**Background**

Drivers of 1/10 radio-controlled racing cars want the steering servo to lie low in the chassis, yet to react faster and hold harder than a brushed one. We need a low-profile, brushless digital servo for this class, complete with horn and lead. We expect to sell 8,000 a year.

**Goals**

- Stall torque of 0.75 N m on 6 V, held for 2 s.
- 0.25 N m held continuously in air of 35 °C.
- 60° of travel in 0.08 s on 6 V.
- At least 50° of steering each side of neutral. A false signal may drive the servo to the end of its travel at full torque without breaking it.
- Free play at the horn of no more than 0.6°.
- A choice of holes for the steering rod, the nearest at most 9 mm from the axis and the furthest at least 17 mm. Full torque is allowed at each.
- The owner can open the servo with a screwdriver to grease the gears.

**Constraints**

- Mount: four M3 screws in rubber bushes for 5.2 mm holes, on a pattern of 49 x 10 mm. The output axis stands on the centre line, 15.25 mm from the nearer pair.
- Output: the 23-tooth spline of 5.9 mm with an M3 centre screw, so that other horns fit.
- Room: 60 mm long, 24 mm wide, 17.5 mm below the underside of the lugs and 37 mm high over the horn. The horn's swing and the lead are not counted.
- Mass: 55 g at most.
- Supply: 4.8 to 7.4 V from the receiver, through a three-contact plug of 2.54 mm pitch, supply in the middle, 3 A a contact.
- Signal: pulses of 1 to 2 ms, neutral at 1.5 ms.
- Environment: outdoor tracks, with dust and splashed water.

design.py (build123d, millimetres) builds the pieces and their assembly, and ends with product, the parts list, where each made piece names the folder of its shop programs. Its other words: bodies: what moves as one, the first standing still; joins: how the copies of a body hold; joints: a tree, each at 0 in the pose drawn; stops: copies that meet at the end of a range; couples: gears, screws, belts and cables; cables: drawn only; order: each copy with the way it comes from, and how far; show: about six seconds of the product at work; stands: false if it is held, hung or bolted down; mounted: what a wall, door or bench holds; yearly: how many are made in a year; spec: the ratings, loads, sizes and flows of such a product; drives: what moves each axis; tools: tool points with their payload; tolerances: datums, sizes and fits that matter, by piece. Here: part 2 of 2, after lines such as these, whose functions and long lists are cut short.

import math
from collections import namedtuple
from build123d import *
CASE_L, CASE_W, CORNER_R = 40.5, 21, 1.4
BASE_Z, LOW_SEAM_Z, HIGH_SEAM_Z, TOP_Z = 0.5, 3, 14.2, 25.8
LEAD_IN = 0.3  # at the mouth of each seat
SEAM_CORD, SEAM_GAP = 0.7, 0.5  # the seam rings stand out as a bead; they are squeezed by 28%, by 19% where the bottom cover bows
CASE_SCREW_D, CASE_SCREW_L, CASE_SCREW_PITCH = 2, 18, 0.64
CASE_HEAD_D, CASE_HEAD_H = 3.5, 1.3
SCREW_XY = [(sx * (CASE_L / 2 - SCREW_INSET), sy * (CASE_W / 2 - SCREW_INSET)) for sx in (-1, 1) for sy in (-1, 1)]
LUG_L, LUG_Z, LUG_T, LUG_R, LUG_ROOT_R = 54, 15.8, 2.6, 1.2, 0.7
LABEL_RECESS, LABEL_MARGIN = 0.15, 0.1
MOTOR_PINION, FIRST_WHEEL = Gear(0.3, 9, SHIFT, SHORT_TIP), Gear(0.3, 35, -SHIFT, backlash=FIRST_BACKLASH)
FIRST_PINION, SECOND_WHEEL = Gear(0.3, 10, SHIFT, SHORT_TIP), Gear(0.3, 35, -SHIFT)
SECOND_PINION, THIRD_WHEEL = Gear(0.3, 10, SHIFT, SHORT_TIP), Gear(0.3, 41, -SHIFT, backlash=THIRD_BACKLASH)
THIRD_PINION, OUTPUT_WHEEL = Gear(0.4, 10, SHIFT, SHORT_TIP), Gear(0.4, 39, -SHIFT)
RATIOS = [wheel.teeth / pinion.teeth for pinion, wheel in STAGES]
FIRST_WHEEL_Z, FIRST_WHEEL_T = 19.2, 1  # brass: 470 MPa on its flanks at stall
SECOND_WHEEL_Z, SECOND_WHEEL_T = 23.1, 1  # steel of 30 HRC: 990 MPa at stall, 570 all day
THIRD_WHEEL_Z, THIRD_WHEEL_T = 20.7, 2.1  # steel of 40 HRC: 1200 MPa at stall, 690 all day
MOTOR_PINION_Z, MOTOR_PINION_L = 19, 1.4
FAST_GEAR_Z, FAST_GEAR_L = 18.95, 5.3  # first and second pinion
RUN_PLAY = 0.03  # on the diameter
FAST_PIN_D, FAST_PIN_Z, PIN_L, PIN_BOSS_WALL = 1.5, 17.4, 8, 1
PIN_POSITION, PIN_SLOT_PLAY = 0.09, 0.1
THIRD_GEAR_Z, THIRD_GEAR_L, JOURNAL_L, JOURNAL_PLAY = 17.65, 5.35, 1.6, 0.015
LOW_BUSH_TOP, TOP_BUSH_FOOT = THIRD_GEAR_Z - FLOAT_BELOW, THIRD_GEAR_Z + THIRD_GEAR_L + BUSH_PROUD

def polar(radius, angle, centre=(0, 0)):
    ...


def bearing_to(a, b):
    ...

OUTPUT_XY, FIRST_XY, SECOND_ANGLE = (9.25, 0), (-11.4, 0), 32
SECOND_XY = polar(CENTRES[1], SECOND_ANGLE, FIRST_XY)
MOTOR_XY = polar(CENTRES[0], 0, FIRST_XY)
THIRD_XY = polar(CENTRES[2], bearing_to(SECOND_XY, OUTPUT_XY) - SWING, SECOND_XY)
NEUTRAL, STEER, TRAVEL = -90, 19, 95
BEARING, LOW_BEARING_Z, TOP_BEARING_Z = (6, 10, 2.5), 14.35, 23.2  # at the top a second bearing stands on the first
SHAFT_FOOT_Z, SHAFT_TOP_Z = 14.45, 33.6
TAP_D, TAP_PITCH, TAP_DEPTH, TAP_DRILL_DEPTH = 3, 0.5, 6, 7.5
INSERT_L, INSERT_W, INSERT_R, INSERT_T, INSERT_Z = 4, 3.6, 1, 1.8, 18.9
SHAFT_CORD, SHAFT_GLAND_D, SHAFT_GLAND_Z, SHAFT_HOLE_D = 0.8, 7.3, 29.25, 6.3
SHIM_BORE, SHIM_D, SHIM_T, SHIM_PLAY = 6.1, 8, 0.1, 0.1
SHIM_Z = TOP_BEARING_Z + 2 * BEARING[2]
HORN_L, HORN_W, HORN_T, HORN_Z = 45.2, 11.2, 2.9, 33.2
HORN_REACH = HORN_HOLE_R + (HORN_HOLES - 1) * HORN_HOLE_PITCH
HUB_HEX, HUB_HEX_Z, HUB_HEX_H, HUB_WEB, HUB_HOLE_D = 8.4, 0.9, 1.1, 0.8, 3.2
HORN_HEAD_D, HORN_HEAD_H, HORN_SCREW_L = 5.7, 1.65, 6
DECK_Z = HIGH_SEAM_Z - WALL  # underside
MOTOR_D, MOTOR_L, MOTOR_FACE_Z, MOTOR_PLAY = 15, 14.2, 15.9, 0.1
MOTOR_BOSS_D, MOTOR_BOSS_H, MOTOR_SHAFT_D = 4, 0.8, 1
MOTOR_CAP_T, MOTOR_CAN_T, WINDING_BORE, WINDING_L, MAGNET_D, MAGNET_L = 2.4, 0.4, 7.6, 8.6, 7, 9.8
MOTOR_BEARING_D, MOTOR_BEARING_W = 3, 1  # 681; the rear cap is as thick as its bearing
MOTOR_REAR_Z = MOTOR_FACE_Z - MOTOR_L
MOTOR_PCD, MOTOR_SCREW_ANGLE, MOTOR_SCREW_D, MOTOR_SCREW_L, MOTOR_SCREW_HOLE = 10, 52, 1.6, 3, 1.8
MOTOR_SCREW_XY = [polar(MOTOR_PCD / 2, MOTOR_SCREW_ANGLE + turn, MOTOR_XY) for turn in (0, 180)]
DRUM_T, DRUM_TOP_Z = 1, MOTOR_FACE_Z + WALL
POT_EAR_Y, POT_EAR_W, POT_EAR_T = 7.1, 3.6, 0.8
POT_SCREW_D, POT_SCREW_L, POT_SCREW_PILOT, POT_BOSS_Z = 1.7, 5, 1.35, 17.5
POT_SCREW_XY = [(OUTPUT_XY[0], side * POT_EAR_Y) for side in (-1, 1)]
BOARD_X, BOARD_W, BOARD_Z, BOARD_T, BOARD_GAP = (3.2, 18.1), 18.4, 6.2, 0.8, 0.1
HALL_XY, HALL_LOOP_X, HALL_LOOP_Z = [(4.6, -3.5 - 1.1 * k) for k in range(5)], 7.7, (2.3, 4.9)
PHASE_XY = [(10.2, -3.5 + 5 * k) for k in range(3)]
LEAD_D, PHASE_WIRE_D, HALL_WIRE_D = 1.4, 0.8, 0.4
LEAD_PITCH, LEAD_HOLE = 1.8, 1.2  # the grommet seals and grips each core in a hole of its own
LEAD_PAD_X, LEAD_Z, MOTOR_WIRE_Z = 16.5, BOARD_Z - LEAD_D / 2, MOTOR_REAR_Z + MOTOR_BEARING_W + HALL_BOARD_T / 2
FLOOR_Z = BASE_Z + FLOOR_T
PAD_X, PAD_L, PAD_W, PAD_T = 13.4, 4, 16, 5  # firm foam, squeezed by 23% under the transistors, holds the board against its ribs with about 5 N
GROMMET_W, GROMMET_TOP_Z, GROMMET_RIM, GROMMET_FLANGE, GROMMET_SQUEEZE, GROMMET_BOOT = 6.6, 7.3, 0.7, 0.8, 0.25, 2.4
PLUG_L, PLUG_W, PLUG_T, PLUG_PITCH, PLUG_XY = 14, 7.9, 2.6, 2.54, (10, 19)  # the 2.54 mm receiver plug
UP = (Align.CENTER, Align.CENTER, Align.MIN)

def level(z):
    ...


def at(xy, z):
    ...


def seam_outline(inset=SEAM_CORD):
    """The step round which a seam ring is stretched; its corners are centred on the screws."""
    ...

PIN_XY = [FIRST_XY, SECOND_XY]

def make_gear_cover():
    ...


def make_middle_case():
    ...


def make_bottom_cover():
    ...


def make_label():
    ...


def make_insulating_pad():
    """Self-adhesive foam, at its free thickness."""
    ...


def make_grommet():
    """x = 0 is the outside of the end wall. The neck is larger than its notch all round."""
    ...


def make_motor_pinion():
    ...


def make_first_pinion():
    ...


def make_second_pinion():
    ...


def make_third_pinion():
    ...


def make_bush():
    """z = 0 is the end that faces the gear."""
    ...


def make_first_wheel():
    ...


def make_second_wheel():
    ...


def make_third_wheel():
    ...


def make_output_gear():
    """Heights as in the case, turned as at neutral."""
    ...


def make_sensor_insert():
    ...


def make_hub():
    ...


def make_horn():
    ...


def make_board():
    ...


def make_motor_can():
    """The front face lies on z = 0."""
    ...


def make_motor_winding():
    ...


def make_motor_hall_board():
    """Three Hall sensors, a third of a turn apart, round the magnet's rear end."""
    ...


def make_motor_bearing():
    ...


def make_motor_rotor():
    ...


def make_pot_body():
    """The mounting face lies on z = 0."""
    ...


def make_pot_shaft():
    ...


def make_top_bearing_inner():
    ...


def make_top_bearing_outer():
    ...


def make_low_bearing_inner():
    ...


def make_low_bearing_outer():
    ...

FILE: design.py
def make_gear_pin():
    with BuildPart() as pin:
        Cylinder(FAST_PIN_D / 2, PIN_L, align=UP)
        chamfer(pin.edges().filter_by(GeomType.CIRCLE), FAST_PIN_D / 15)
    return pin.part


def make_shim():
    with BuildPart() as shim:
        Cylinder(SHIM_D / 2, SHIM_T, align=UP)
        Hole(SHIM_BORE / 2)
    return shim.part


def pan_screw(d, length, head_d, head_h, crown, point):
    """A cross-recess screw; the head bears on z = 0."""
    with BuildPart() as screw:
        with BuildSketch(Plane.XZ):
            with BuildLine():
                Polyline((0, head_h), (0, -length), (0.35 * d, -length), (d / 2, point - length), (d / 2, 0), (head_d / 2, 0), (head_d / 2, head_h - crown))
                TangentArc((0, head_h), (head_d / 2, head_h - crown), tangent=(1, 0))
            make_face()
        revolve(axis=Axis.Z)
        for z, across in ((head_h, 0.58 * head_d), (0.1 * head_h, 0.22 * head_d)):
            with BuildSketch(level(z)):
                Polygon(*[polar(r * across, quarter + turn) for quarter in range(0, 360, 90) for r, turn in ((0.5, -13), (0.5, 13), (0.24, 45))], align=None)
        loft(ruled=True, mode=Mode.SUBTRACT)
    return screw.part


def make_case_screw():
    return pan_screw(CASE_SCREW_D, CASE_SCREW_L, CASE_HEAD_D, CASE_HEAD_H, 0.5, 0.6)


def make_horn_screw():
    return pan_screw(TAP_D, HORN_SCREW_L, HORN_HEAD_D, HORN_HEAD_H, 0.35, 0.35)


def make_motor_screw():
    return pan_screw(MOTOR_SCREW_D, MOTOR_SCREW_L, 3.2, 1.3, 0.7, 0.2)


def make_pot_screw():
    return pan_screw(POT_SCREW_D, POT_SCREW_L, 3.2, 1.4, 0.7, 1.3)


def make_seam_ring():
    """An O-ring, as it lies stretched round the case."""
    path = seam_outline(SEAM_CORD / 2).wire()
    with BuildPart() as ring:
        with BuildSketch(Plane(path @ 0, z_dir=path % 0)):
            Circle(SEAM_CORD / 2)
        sweep(path=path)
    return ring.part


def make_shaft_ring():
    with BuildPart() as ring:
        Torus((BEARING[0] + SHAFT_CORD) / 2, SHAFT_CORD / 2)
    return ring.part


def make_plug():
    """The lead enters at x = 0."""
    with BuildPart() as plug:
        Box(PLUG_L, PLUG_W, PLUG_T, align=(Align.MIN, Align.CENTER, Align.MIN))
        chamfer(plug.edges().filter_by(Axis.X).group_by(Axis.Z)[-1], 0.6)
        for y in (-PLUG_PITCH, 0, PLUG_PITCH):
            with Locations((PLUG_L, y, PLUG_T / 2)):
                Box(PLUG_L, 0.9, 0.9, mode=Mode.SUBTRACT)
            with Locations((0.6 * PLUG_L, y, PLUG_T)):
                Box(2, 1.2, 0.8, mode=Mode.SUBTRACT)
    return plug.part


# ---- How far each gear is turned, so that its teeth meet the gaps of the next
def meshed(wheel, wheel_xy, wheel_turn, pinion, pinion_xy):
    line = bearing_to(wheel_xy, pinion_xy)
    return line + 180 + (180 + (line - wheel_turn) * wheel.teeth) / pinion.teeth


THIRD_TURN = meshed(OUTPUT_WHEEL, OUTPUT_XY, STEER, THIRD_PINION, THIRD_XY)
SECOND_TURN = meshed(THIRD_WHEEL, THIRD_XY, THIRD_TURN, SECOND_PINION, SECOND_XY)
FIRST_TURN = meshed(SECOND_WHEEL, SECOND_XY, SECOND_TURN, FIRST_PINION, FIRST_XY)
MOTOR_TURN = meshed(FIRST_WHEEL, FIRST_XY, FIRST_TURN, MOTOR_PINION, MOTOR_XY)
HORN_TURN = NEUTRAL + STEER
SHAFT_RING_Z = (SHIM_Z + SHIM_T + SHAFT_GLAND_Z) / 2


def place(xy, z, turn=0, flip=False):
    return Location(at(xy, z), (180 * flip, 0, turn))


if __name__ == "__main__":
    seam_ring, bush, gear_pin, motor_bearing = make_seam_ring(), make_bush(), make_gear_pin(), make_motor_bearing()
    case_screw, motor_screw, pot_screw = make_case_screw(), make_motor_screw(), make_pot_screw()
    top_bearing_inner, top_bearing_outer = make_top_bearing_inner(), make_top_bearing_outer()
    assembly = Compound(children=[
        Location() * make_middle_case(),  # Middle case-1
        Location() * make_gear_cover(),  # Gear cover-1
        Location() * make_bottom_cover(),  # Bottom cover-1
        *[place((0, 0), z - SEAM_GAP / 2) * seam_ring for z in (LOW_SEAM_Z, HIGH_SEAM_Z)],  # Seam ring
        *[place(xy, CASE_HEAD_H, flip=True) * case_screw for xy in SCREW_XY],  # Case screw
        place((0, 0), TOP_Z - LABEL_RECESS) * make_label(),  # Label-1
        place(MOTOR_XY, MOTOR_FACE_Z) * make_motor_can(),  # Motor can-1
        place(MOTOR_XY, MOTOR_FACE_Z) * make_motor_winding(),  # Motor winding-1
        place(MOTOR_XY, MOTOR_REAR_Z + MOTOR_BEARING_W) * make_motor_hall_board(),  # Motor Hall board-1
        *[place(MOTOR_XY, z) * motor_bearing for z in (MOTOR_REAR_Z, MOTOR_FACE_Z - MOTOR_CAP_T)],  # Motor bearing
        place(MOTOR_XY, MOTOR_FACE_Z) * make_motor_rotor(),  # Motor rotor-1
        *[place(xy, DRUM_TOP_Z) * motor_screw for xy in MOTOR_SCREW_XY],  # Motor screw
        place(MOTOR_XY, MOTOR_PINION_Z, MOTOR_TURN) * make_motor_pinion(),  # Motor pinion-1
        *[place(xy, FAST_PIN_Z) * gear_pin for xy in PIN_XY],  # Gear pin
        place(THIRD_XY, LOW_BUSH_TOP, flip=True) * bush,  # Bush-1
        place(THIRD_XY, TOP_BUSH_FOOT) * bush,  # Bush-2
        place(FIRST_XY, FIRST_WHEEL_Z, FIRST_TURN) * make_first_wheel(),  # First wheel-1
        place(FIRST_XY, FAST_GEAR_Z, FIRST_TURN) * make_first_pinion(),  # First pinion-1
        place(SECOND_XY, SECOND_WHEEL_Z, SECOND_TURN) * make_second_wheel(),  # Second wheel-1
        place(SECOND_XY, FAST_GEAR_Z, SECOND_TURN) * make_second_pinion(),  # Second pinion-1
        place(THIRD_XY, THIRD_WHEEL_Z, THIRD_TURN) * make_third_wheel(),  # Third wheel-1
        place(THIRD_XY, THIRD_GEAR_Z - JOURNAL_L, THIRD_TURN) * make_third_pinion(),  # Third pinion-1
        place(OUTPUT_XY, 0, STEER) * make_output_gear(),  # Output gear-1
        place(OUTPUT_XY, INSERT_Z, STEER) * make_sensor_insert(),  # Sensor insert-1
        place(OUTPUT_XY, LOW_BEARING_Z) * make_low_bearing_inner(),  # Low bearing inner-1
        place(OUTPUT_XY, LOW_BEARING_Z) * make_low_bearing_outer(),  # Low bearing outer-1
        *[place(OUTPUT_XY, z) * top_bearing_inner for z in (TOP_BEARING_Z, TOP_BEARING_Z + BEARING[2])],  # Top bearing inner
        *[place(OUTPUT_XY, z) * top_bearing_outer for z in (TOP_BEARING_Z, TOP_BEARING_Z + BEARING[2])],  # Top bearing outer
        place(OUTPUT_XY, SHIM_Z) * make_shim(),  # Shim-1
        place(OUTPUT_XY, SHAFT_RING_Z) * make_shaft_ring(),  # Shaft ring-1
        place(OUTPUT_XY, HORN_Z, STEER) * make_hub(),  # Hub-1
        place(OUTPUT_XY, HORN_Z, HORN_TURN) * make_horn(),  # Horn-1
        place(OUTPUT_XY, SHAFT_TOP_Z + HUB_WEB, STEER) * make_horn_screw(),  # Horn screw-1
        place(OUTPUT_XY, DECK_Z) * make_pot_body(),  # Pot body-1
        place(OUTPUT_XY, DECK_Z, STEER) * make_pot_shaft(),  # Pot shaft-1
        *[place(xy, DECK_Z - POT_EAR_T, flip=True) * pot_screw for xy in POT_SCREW_XY],  # Pot screw
        place((0, 0), BOARD_Z) * make_board(),  # Board-1
        place((PAD_X, 0), FLOOR_Z) * make_insulating_pad(),  # Insulating pad-1
        place((CASE_L / 2, 0), 0) * make_grommet(),  # Grommet-1
        place(PLUG_XY, 0) * make_plug(),  # Plug-1
    ])

MOTOR_OHMS, CURRENT_LIMIT = 1.03, 2.9
MOTOR = f"slotted brushless inrunner motor 15 x 15 over its boss, shaft 1, 6 V, 32800 rpm, {MOTOR_OHMS} ohms, 4.9 mN m at {CURRENT_LIMIT} A, Hall sensors"
POT = "servo potentiometer 10 mm, 5k linear over 220 degrees, conductive plastic, D shaft 2"
MR106 = "ball bearing MR106, open, greased, 6 x 10 x 2.5"
CASE_PLASTIC = {"material": "PA6-GF30", "finish": "#26282b plastic"}
WHEEL_STEEL = {"material": "alloy steel 42CrMo4", "finish": "steel"}
GEAR_STEEL = {"material": "case-hardening steel 16MnCr5", "finish": "steel"}
BEARING_STEEL = {"material": "bearing steel 100Cr6", "finish": "steel"}
Z, DOWNWARD = [0, 0, 1], [0, 0, -1]


def screw(name, d, pitch, length, grams):
    return {"bought": name, "material": "steel", "finish": "blackened steel", "grams": grams,
            "threads": [{"male": True, "d": d, "pitch": pitch, "from": [0, 0, 0], "to": [0, 0, -length]}]}


def copies(name, count):
    return [f"{name}-{k + 1}" for k in range(count)]


def put(names, way, travel=25):
    return {"put": [names] if isinstance(names, str) else names, "from": way, "travel": travel}


def axle(name, xy, z):
    return {"name": name, "type": "hinge", "on": "case", "moves": name, "at": at(xy, z), "axis": Z}


def pin_seats(z, *others):
    seats = [(at(xy, z), FAST_PIN_D) for xy in PIN_XY]
    return {"features": [{"at": point, "d": d, "position": PIN_POSITION} for point, d in (*seats, *others)]}


def wire(d, colour, *points):
    return {"d": d, "finish": f"{colour} plastic", "through": [["case", list(point), list(way)] for point, way in points]}


def heading(angle, rise=0):
    return at(polar(1, angle), rise)


def lead_core(k, colour):
    """One core of the lead: from its pad through the grommet, in a loop on the floor behind the case, to the plug."""
    bends = [((29.5, 3.8), 4.7, 58), ((34.5, 14), 2, 66), ((43, 32), LEAD_D / 2, 75), ((36, 42), LEAD_D / 2, 180), ((10, 42), LEAD_D / 2, 180),
             ((-1, 36), LEAD_D / 2, 235), ((-4, 25), LEAD_D / 2, 280), ((3, PLUG_XY[1]), PLUG_T / 2, 360)]
    inside = [((x, k * LEAD_PITCH, LEAD_Z), heading(0)) for x in (LEAD_PAD_X, CASE_L / 2 + GROMMET_BOOT)]
    outside = [(at(polar(k * LEAD_D, angle + 90, xy), z), heading(angle)) for xy, z, angle in bends]
    return wire(LEAD_D, colour, *inside, *outside, ((PLUG_XY[0], PLUG_XY[1] + k * PLUG_PITCH, PLUG_T / 2), heading(0)))


def outlet(angle):
    """Where a wire leaves the rim of the motor's Hall board."""
    return at(polar(MOTOR_D / 2 - MOTOR_CAN_T, angle, MOTOR_XY), MOTOR_WIRE_Z), heading(angle)


def phase_wire(colour, angle, pad):
    """Through the outlet, level above the floor and up to its land on the board's open face."""
    onward = bearing_to(outlet(angle)[0], pad)
    level_run = at(polar(MOTOR_WIRE_Z - BOARD_Z, onward, pad), MOTOR_WIRE_Z), heading(onward)
    return wire(PHASE_WIRE_D, colour, outlet(angle), level_run, (at(pad, BOARD_Z), Z))


def hall_wire(colour, angle, pad):
    """Through the outlet and round a service loop to its land on the board's open face."""
    (x, y), (low, high) = pad, HALL_LOOP_Z
    loop = [((HALL_LOOP_X, y, low), heading(0)), ((HALL_LOOP_X + (high - low) / 2, y, (low + high) / 2), Z),
            ((HALL_LOOP_X, y, high), heading(180)), ((x + BOARD_Z - high, y, high), heading(180))]
    return wire(HALL_WIRE_D, colour, outlet(angle), *loop, (at(pad, BOARD_Z), Z))


product = {
    "name": "Low-profile brushless steering servo",
    "yearly": 8000,
    "pieces": {
        "Middle case": {"folder": "middle_case", **CASE_PLASTIC},
        "Gear cover": {"folder": "gear_cover", **CASE_PLASTIC},
        "Bottom cover": {"folder": "bottom_cover", **CASE_PLASTIC},
        "Horn": {"folder": "horn", "material": "PA6-GF30", "finish": "#242424 plastic"},
        "Hub": {"folder": "hub", "material": "brass C360", "finish": "gold"},
        "Label": {"folder": "label", "material": "PET", "finish": "#141414 plastic"},
        "Motor pinion": {"folder": "motor_pinion", "material": "free-cutting steel 11SMnPb30", "finish": "steel"},
        "First wheel": {"folder": "first_wheel", "material": "brass C360", "finish": "brass"},
        "Second wheel": {"folder": "second_wheel", **WHEEL_STEEL},
        "Third wheel": {"folder": "third_wheel", **WHEEL_STEEL},
        "Bush": {"folder": "bush", "material": "phosphor bronze", "finish": "phosphor bronze"},
        "First pinion": {"folder": "first_pinion", **GEAR_STEEL},
        "Second pinion": {"folder": "second_pinion", **GEAR_STEEL},
        "Third pinion": {"folder": "third_pinion", **GEAR_STEEL},
        "Output gear": {"folder": "output_gear", **GEAR_STEEL,
                        "threads": [{"male": False, "d": TAP_D, "pitch": TAP_PITCH, "from": [0, 0, SHAFT_TOP_Z], "to": [0, 0, SHAFT_TOP_Z - TAP_DEPTH]}]},
        "Sensor insert": {"folder": "sensor_insert", "material": "acetal (POM)", "finish": "white plastic"},
        "Board": {"folder": "board", "material": "FR4", "finish": "green"},
        "Insulating pad": {"folder": "insulating_pad", "material": "foam", "finish": "black foam"},
        "Grommet": {"folder": "grommet", "material": "rubber NBR", "finish": "black rubber"},
        "Motor can": {"bought": MOTOR, "material": "steel", "finish": "nickel", "grams": 5.4,
                      "threads": [{"male": False, "d": MOTOR_SCREW_D, "pitch": 0.35, "from": at(xy, 0), "to": at(xy, -MOTOR_CAP_T)}
                                  for xy in (polar(MOTOR_PCD / 2, MOTOR_SCREW_ANGLE + turn) for turn in (0, 180))]},
        "Motor winding": {"bought": MOTOR, "material": "copper", "finish": "copper", "grams": 5.9},
        "Motor Hall board": {"bought": MOTOR, "material": "FR4", "finish": "green", "grams": 0.2},
        "Motor bearing": {"bought": MOTOR, **BEARING_STEEL, "grams": 0.03},
        "Motor rotor": {"bought": MOTOR, "material": "steel with neodymium magnet", "finish": "steel", "grams": 2.9},
        "Pot body": {"bought": POT, "material": "PBT-GF30", "finish": "dark blue plastic", "grams": 1.2},
        "Pot shaft": {"bought": POT, "material": "stainless steel", "finish": "steel", "grams": 0.3},
        "Low bearing inner": {"bought": MR106, **BEARING_STEEL, "grams": 0.17},
        "Low bearing outer": {"bought": MR106, **BEARING_STEEL, "grams": 0.42},
        "Top bearing inner": {"bought": MR106, **BEARING_STEEL, "grams": 0.17},
        "Top bearing outer": {"bought": MR106, **BEARING_STEEL, "grams": 0.42},
        "Gear pin": {"bought": "hardened and ground miniature shaft 1.5 m6 x 8 h11, steel, chamfers 0.1", "material": "hardened steel, 60 HRC", "finish": "ground steel", "grams": 0.11},
        "Shim": {"bought": "shim washer 6 x 8 x 0.1, stainless", "material": "stainless steel", "finish": "steel", "grams": 0.02},
        "Case screw": screw("thread-forming pan head screw 2 x 18 for plastics, head 3.5, cross recess, with sealing patch under the head",
                            CASE_SCREW_D, -CASE_SCREW_PITCH, CASE_SCREW_L, 0.45),
        "Horn screw": screw("button head screw M3 x 6, cross recess, with locking patch", TAP_D, TAP_PITCH, HORN_SCREW_L, 0.55),
        "Motor screw": screw("pan head screw M1.6 x 3, cross recess, ISO 7045, with locking patch", MOTOR_SCREW_D, 0.35, MOTOR_SCREW_L, 0.1),
        "Pot screw": screw("thread-forming pan head screw 1.7 x 5 for plastics, cross recess", POT_SCREW_D, -0.6, POT_SCREW_L, 0.13),
        "Seam ring": {"bought": "O-ring 36 x 0.7, NBR 50", "material": "rubber NBR", "finish": "black rubber", "grams": 0.05},
        "Shaft ring": {"bought": "O-ring 6 x 0.8, NBR 70", "material": "rubber NBR", "finish": "black rubber", "grams": 0.013},
        "Plug": {"bought": "servo plug, 3 contacts at 2.54, 3 A", "material": "PA6", "finish": "black plastic", "grams": 0.7},
    },
    "bodies": {
        "case": ["Middle case-1"],
        "output": ["Output gear-1", "Sensor insert-1", "Pot shaft-1", "Low bearing inner-1", *copies("Top bearing inner", 2), "Hub-1", "Horn-1", "Horn screw-1"],
        "third gear": ["Third pinion-1", "Third wheel-1"],
        "second gear": ["Second pinion-1", "Second wheel-1"],
        "first gear": ["First pinion-1", "First wheel-1"],
        "rotor": ["Motor rotor-1", "Motor pinion-1"],
    },
    # The gear pins, the shim, the lower bearing's outer ring and the upper ones' inner rings lie captive, and need no join
    "joins": [
        ["Motor pinion-1", "Motor rotor-1", "press"],
        *[[f"{name} wheel-1", f"{name} pinion-1", "press"] for name in ("First", "Second", "Third")],
        *[[part, "Output gear-1", "press"] for part in ("Sensor insert-1", "Low bearing inner-1")],
        *[[part, "Gear cover-1", "press"] for part in (*copies("Top bearing outer", 2), "Bush-2")],
        ["Bush-1", "Middle case-1", "press"],
        ["Pot shaft-1", "Sensor insert-1", "press"],
        ["Horn-1", "Hub-1", "overmould"],
        ["Pot body-1", "Board-1", "solder"],
        ["Label-1", "Gear cover-1", "glue"],
        ["Insulating pad-1", "Bottom cover-1", "glue"],
    ],
    "joints": [
        {**axle("output", OUTPUT_XY, TOP_BEARING_Z), "range": [-TRAVEL - STEER, TRAVEL - STEER]},
        axle("third gear", THIRD_XY, THIRD_WHEEL_Z),
        axle("second gear", SECOND_XY, THIRD_WHEEL_Z),
        axle("first gear", FIRST_XY, THIRD_WHEEL_Z),
        axle("rotor", MOTOR_XY, MOTOR_FACE_Z),
    ],
    "stops": [{"joint": "output", "at": side * TRAVEL - STEER, "between": ["Output gear-1", "Gear cover-1"]} for side in (-1, 1)],
    "couples": [
        {"follows": "third gear", "drive": "output", "ratio": -RATIOS[3], "between": ["Third pinion-1", "Output gear-1"]},
        {"follows": "second gear", "drive": "third gear", "ratio": -RATIOS[2], "between": ["Second pinion-1", "Third wheel-1"]},
        {"follows": "first gear", "drive": "second gear", "ratio": -RATIOS[1], "between": ["First pinion-1", "Second wheel-1"]},
        {"follows": "rotor", "drive": "first gear", "ratio": -RATIOS[0], "between": ["Motor pinion-1", "First wheel-1"]},
    ],
    # The greased train passes 0.7 or more: 4.9 mN m x 218 x 0.7 = 0.75 N m at the current limit, on any supply; 32800 rpm / 218 = 900 degrees a second.
    "drives": [{"joint": "output", "by": ["Motor can-1", "Motor rotor-1"], "rated": 0.25, "peak": 0.75, "speed": 900, "brake": False}],
    "tools": [{"on": "Horn-1", "at": at(polar(HORN_REACH, HORN_TURN, OUTPUT_XY), HORN_Z + HORN_T), "payload_kg": 3.9}],
    # Rails: VBAT 4.8 to 7.4 V, from the receiver's 5 A supply by the red and black core; 3.3 V, 30 mA, from regulator U2.
    # Motor: bridge Q1 to Q6 on VBAT, by three 26 AWG phase wires. Hall sensors: 3.3 V and three inputs of U1, by five 32 AWG wires.
    # Potentiometer: 3.3 V and an analogue input of U1, by its own three legs. Command pulse: a timer input of U1, by the blue core.
    # Shunt R14 in the bridge's return, read by amplifier U3 on 3.3 V at 0.5 V an ampere, and thermistor R17 beside the can: two analogue inputs of U1.
    # U1 is programmed at TP1. It holds the current to 2.9 A (8.7 W), and cuts it back to 0.97 A after 2 s of stall or above 70 C.
    # There is no brake, fan or stop button: the drive stops with its supply.
    "cables": [
        *[lead_core(k, colour) for k, colour in ((-1, "black"), (0, "red"), (1, "blue"))],
        *[phase_wire(colour, 9 * k - 6, pad) for k, (colour, pad) in enumerate(zip(("yellow", "green", "blue"), PHASE_XY))],
        *[hall_wire(colour, -20 - 7 * k, pad) for k, (colour, pad) in enumerate(zip(("red", "white", "orange", "grey", "black"), HALL_XY))],
    ],
    # Grease: 0.3 g of synthetic gear grease with PTFE, NLGI 2, on all teeth, both pins and both bushes as each gear goes in; silicone grease on the rings.
    "order": [
        {"put": ["Middle case-1"]},
        # The pinion is pressed on until the flat punch meets the shaft's end
        {"group": "motor", "steps": [{"put": ["Motor can-1", "Motor winding-1", "Motor Hall board-1", *copies("Motor bearing", 2), "Motor rotor-1"]}, put("Motor pinion-1", Z)]},
        put("@motor", DOWNWARD),
        put(copies("Motor screw", 2), Z),
        put([*copies("Gear pin", 2), "Bush-1"], Z),
        put(["Pot body-1", "Pot shaft-1"], DOWNWARD),
        put(copies("Pot screw", 2), DOWNWARD),
        # The lead comes with its plug, and is threaded through the grommet and soldered to the board on the bench.
        # The potentiometer's legs and the motor's wires are then soldered on the board's open face.
        put("Board-1", DOWNWARD),
        put("Grommet-1", DOWNWARD),
        put("Plug-1", Z),
        # Each gear drops in singly, greased. The output gear is centred by its bearing, then turned until the insert finds the potentiometer's flat.
        {"group": "first gear", "steps": [{"put": ["First pinion-1"]}, put("First wheel-1", DOWNWARD)]},
        put("@first gear", Z),
        {"group": "output gear", "steps": [{"put": ["Output gear-1"]}, put("Sensor insert-1", DOWNWARD), put(["Low bearing inner-1", "Low bearing outer-1"], DOWNWARD)]},
        put("@output gear", Z),
        {"group": "third gear", "steps": [{"put": ["Third pinion-1"]}, put("Third wheel-1", Z)]},
        put("@third gear", Z),
        {"group": "second gear", "steps": [{"put": ["Second pinion-1"]}, put("Second wheel-1", Z)]},
        put("@second gear", Z),
        put("Seam ring-2", Z),
        # Shim and bearings shut the shaft ring in its gland before the cover goes on
        {"group": "cover", "steps": [{"put": ["Gear cover-1"]}, put("Bush-2", DOWNWARD), put("Shaft ring-1", DOWNWARD), put("Shim-1", DOWNWARD),
                                     put(["Top bearing inner-2", "Top bearing outer-2"], DOWNWARD),
                                     put(["Top bearing inner-1", "Top bearing outer-1"], DOWNWARD)]},
        put("@cover", Z),
        {"group": "bottom", "steps": [{"put": ["Bottom cover-1"]}, put("Insulating pad-1", Z), put("Seam ring-1", Z)]},
        put("@bottom", DOWNWARD),
        put(copies("Case screw", 4), DOWNWARD),
        put("Label-1", Z),
        # The horn is moulded round the hub, and never comes off it
        {"group": "horn", "steps": [{"put": ["Hub-1"]}, put("Horn-1", Z)]},
        put("@horn", Z),
        put("Horn screw-1", Z),
    ],
    "show": [{"move": {"output": angle - STEER}, "seconds": seconds}
             for angle, seconds in ((60, 0.8), (-60, 1.4), (0, 0.8), (15, 0.4), (-15, 0.5), (60, 1), (STEER, 1))],
    "tolerances": {"Middle case": pin_seats(FAST_PIN_Z + LEAD_IN, (at(MOTOR_XY, MOTOR_FACE_Z + MOTOR_BOSS_H), MOTOR_BOSS_D + RUN_PLAY)),
                   "Gear cover": pin_seats(FAST_PIN_Z + PIN_L - LEAD_IN)},
    "stands": False,
    "mounted": ["Gear cover-1"],
    "spec": {
        "grams": 51,
        "size": [LUG_L, None, HORN_Z + HORN_T],
        "volts": 6,
        "loads": [{"joint": "output", "newton_metres": 0.75}],
    },
}
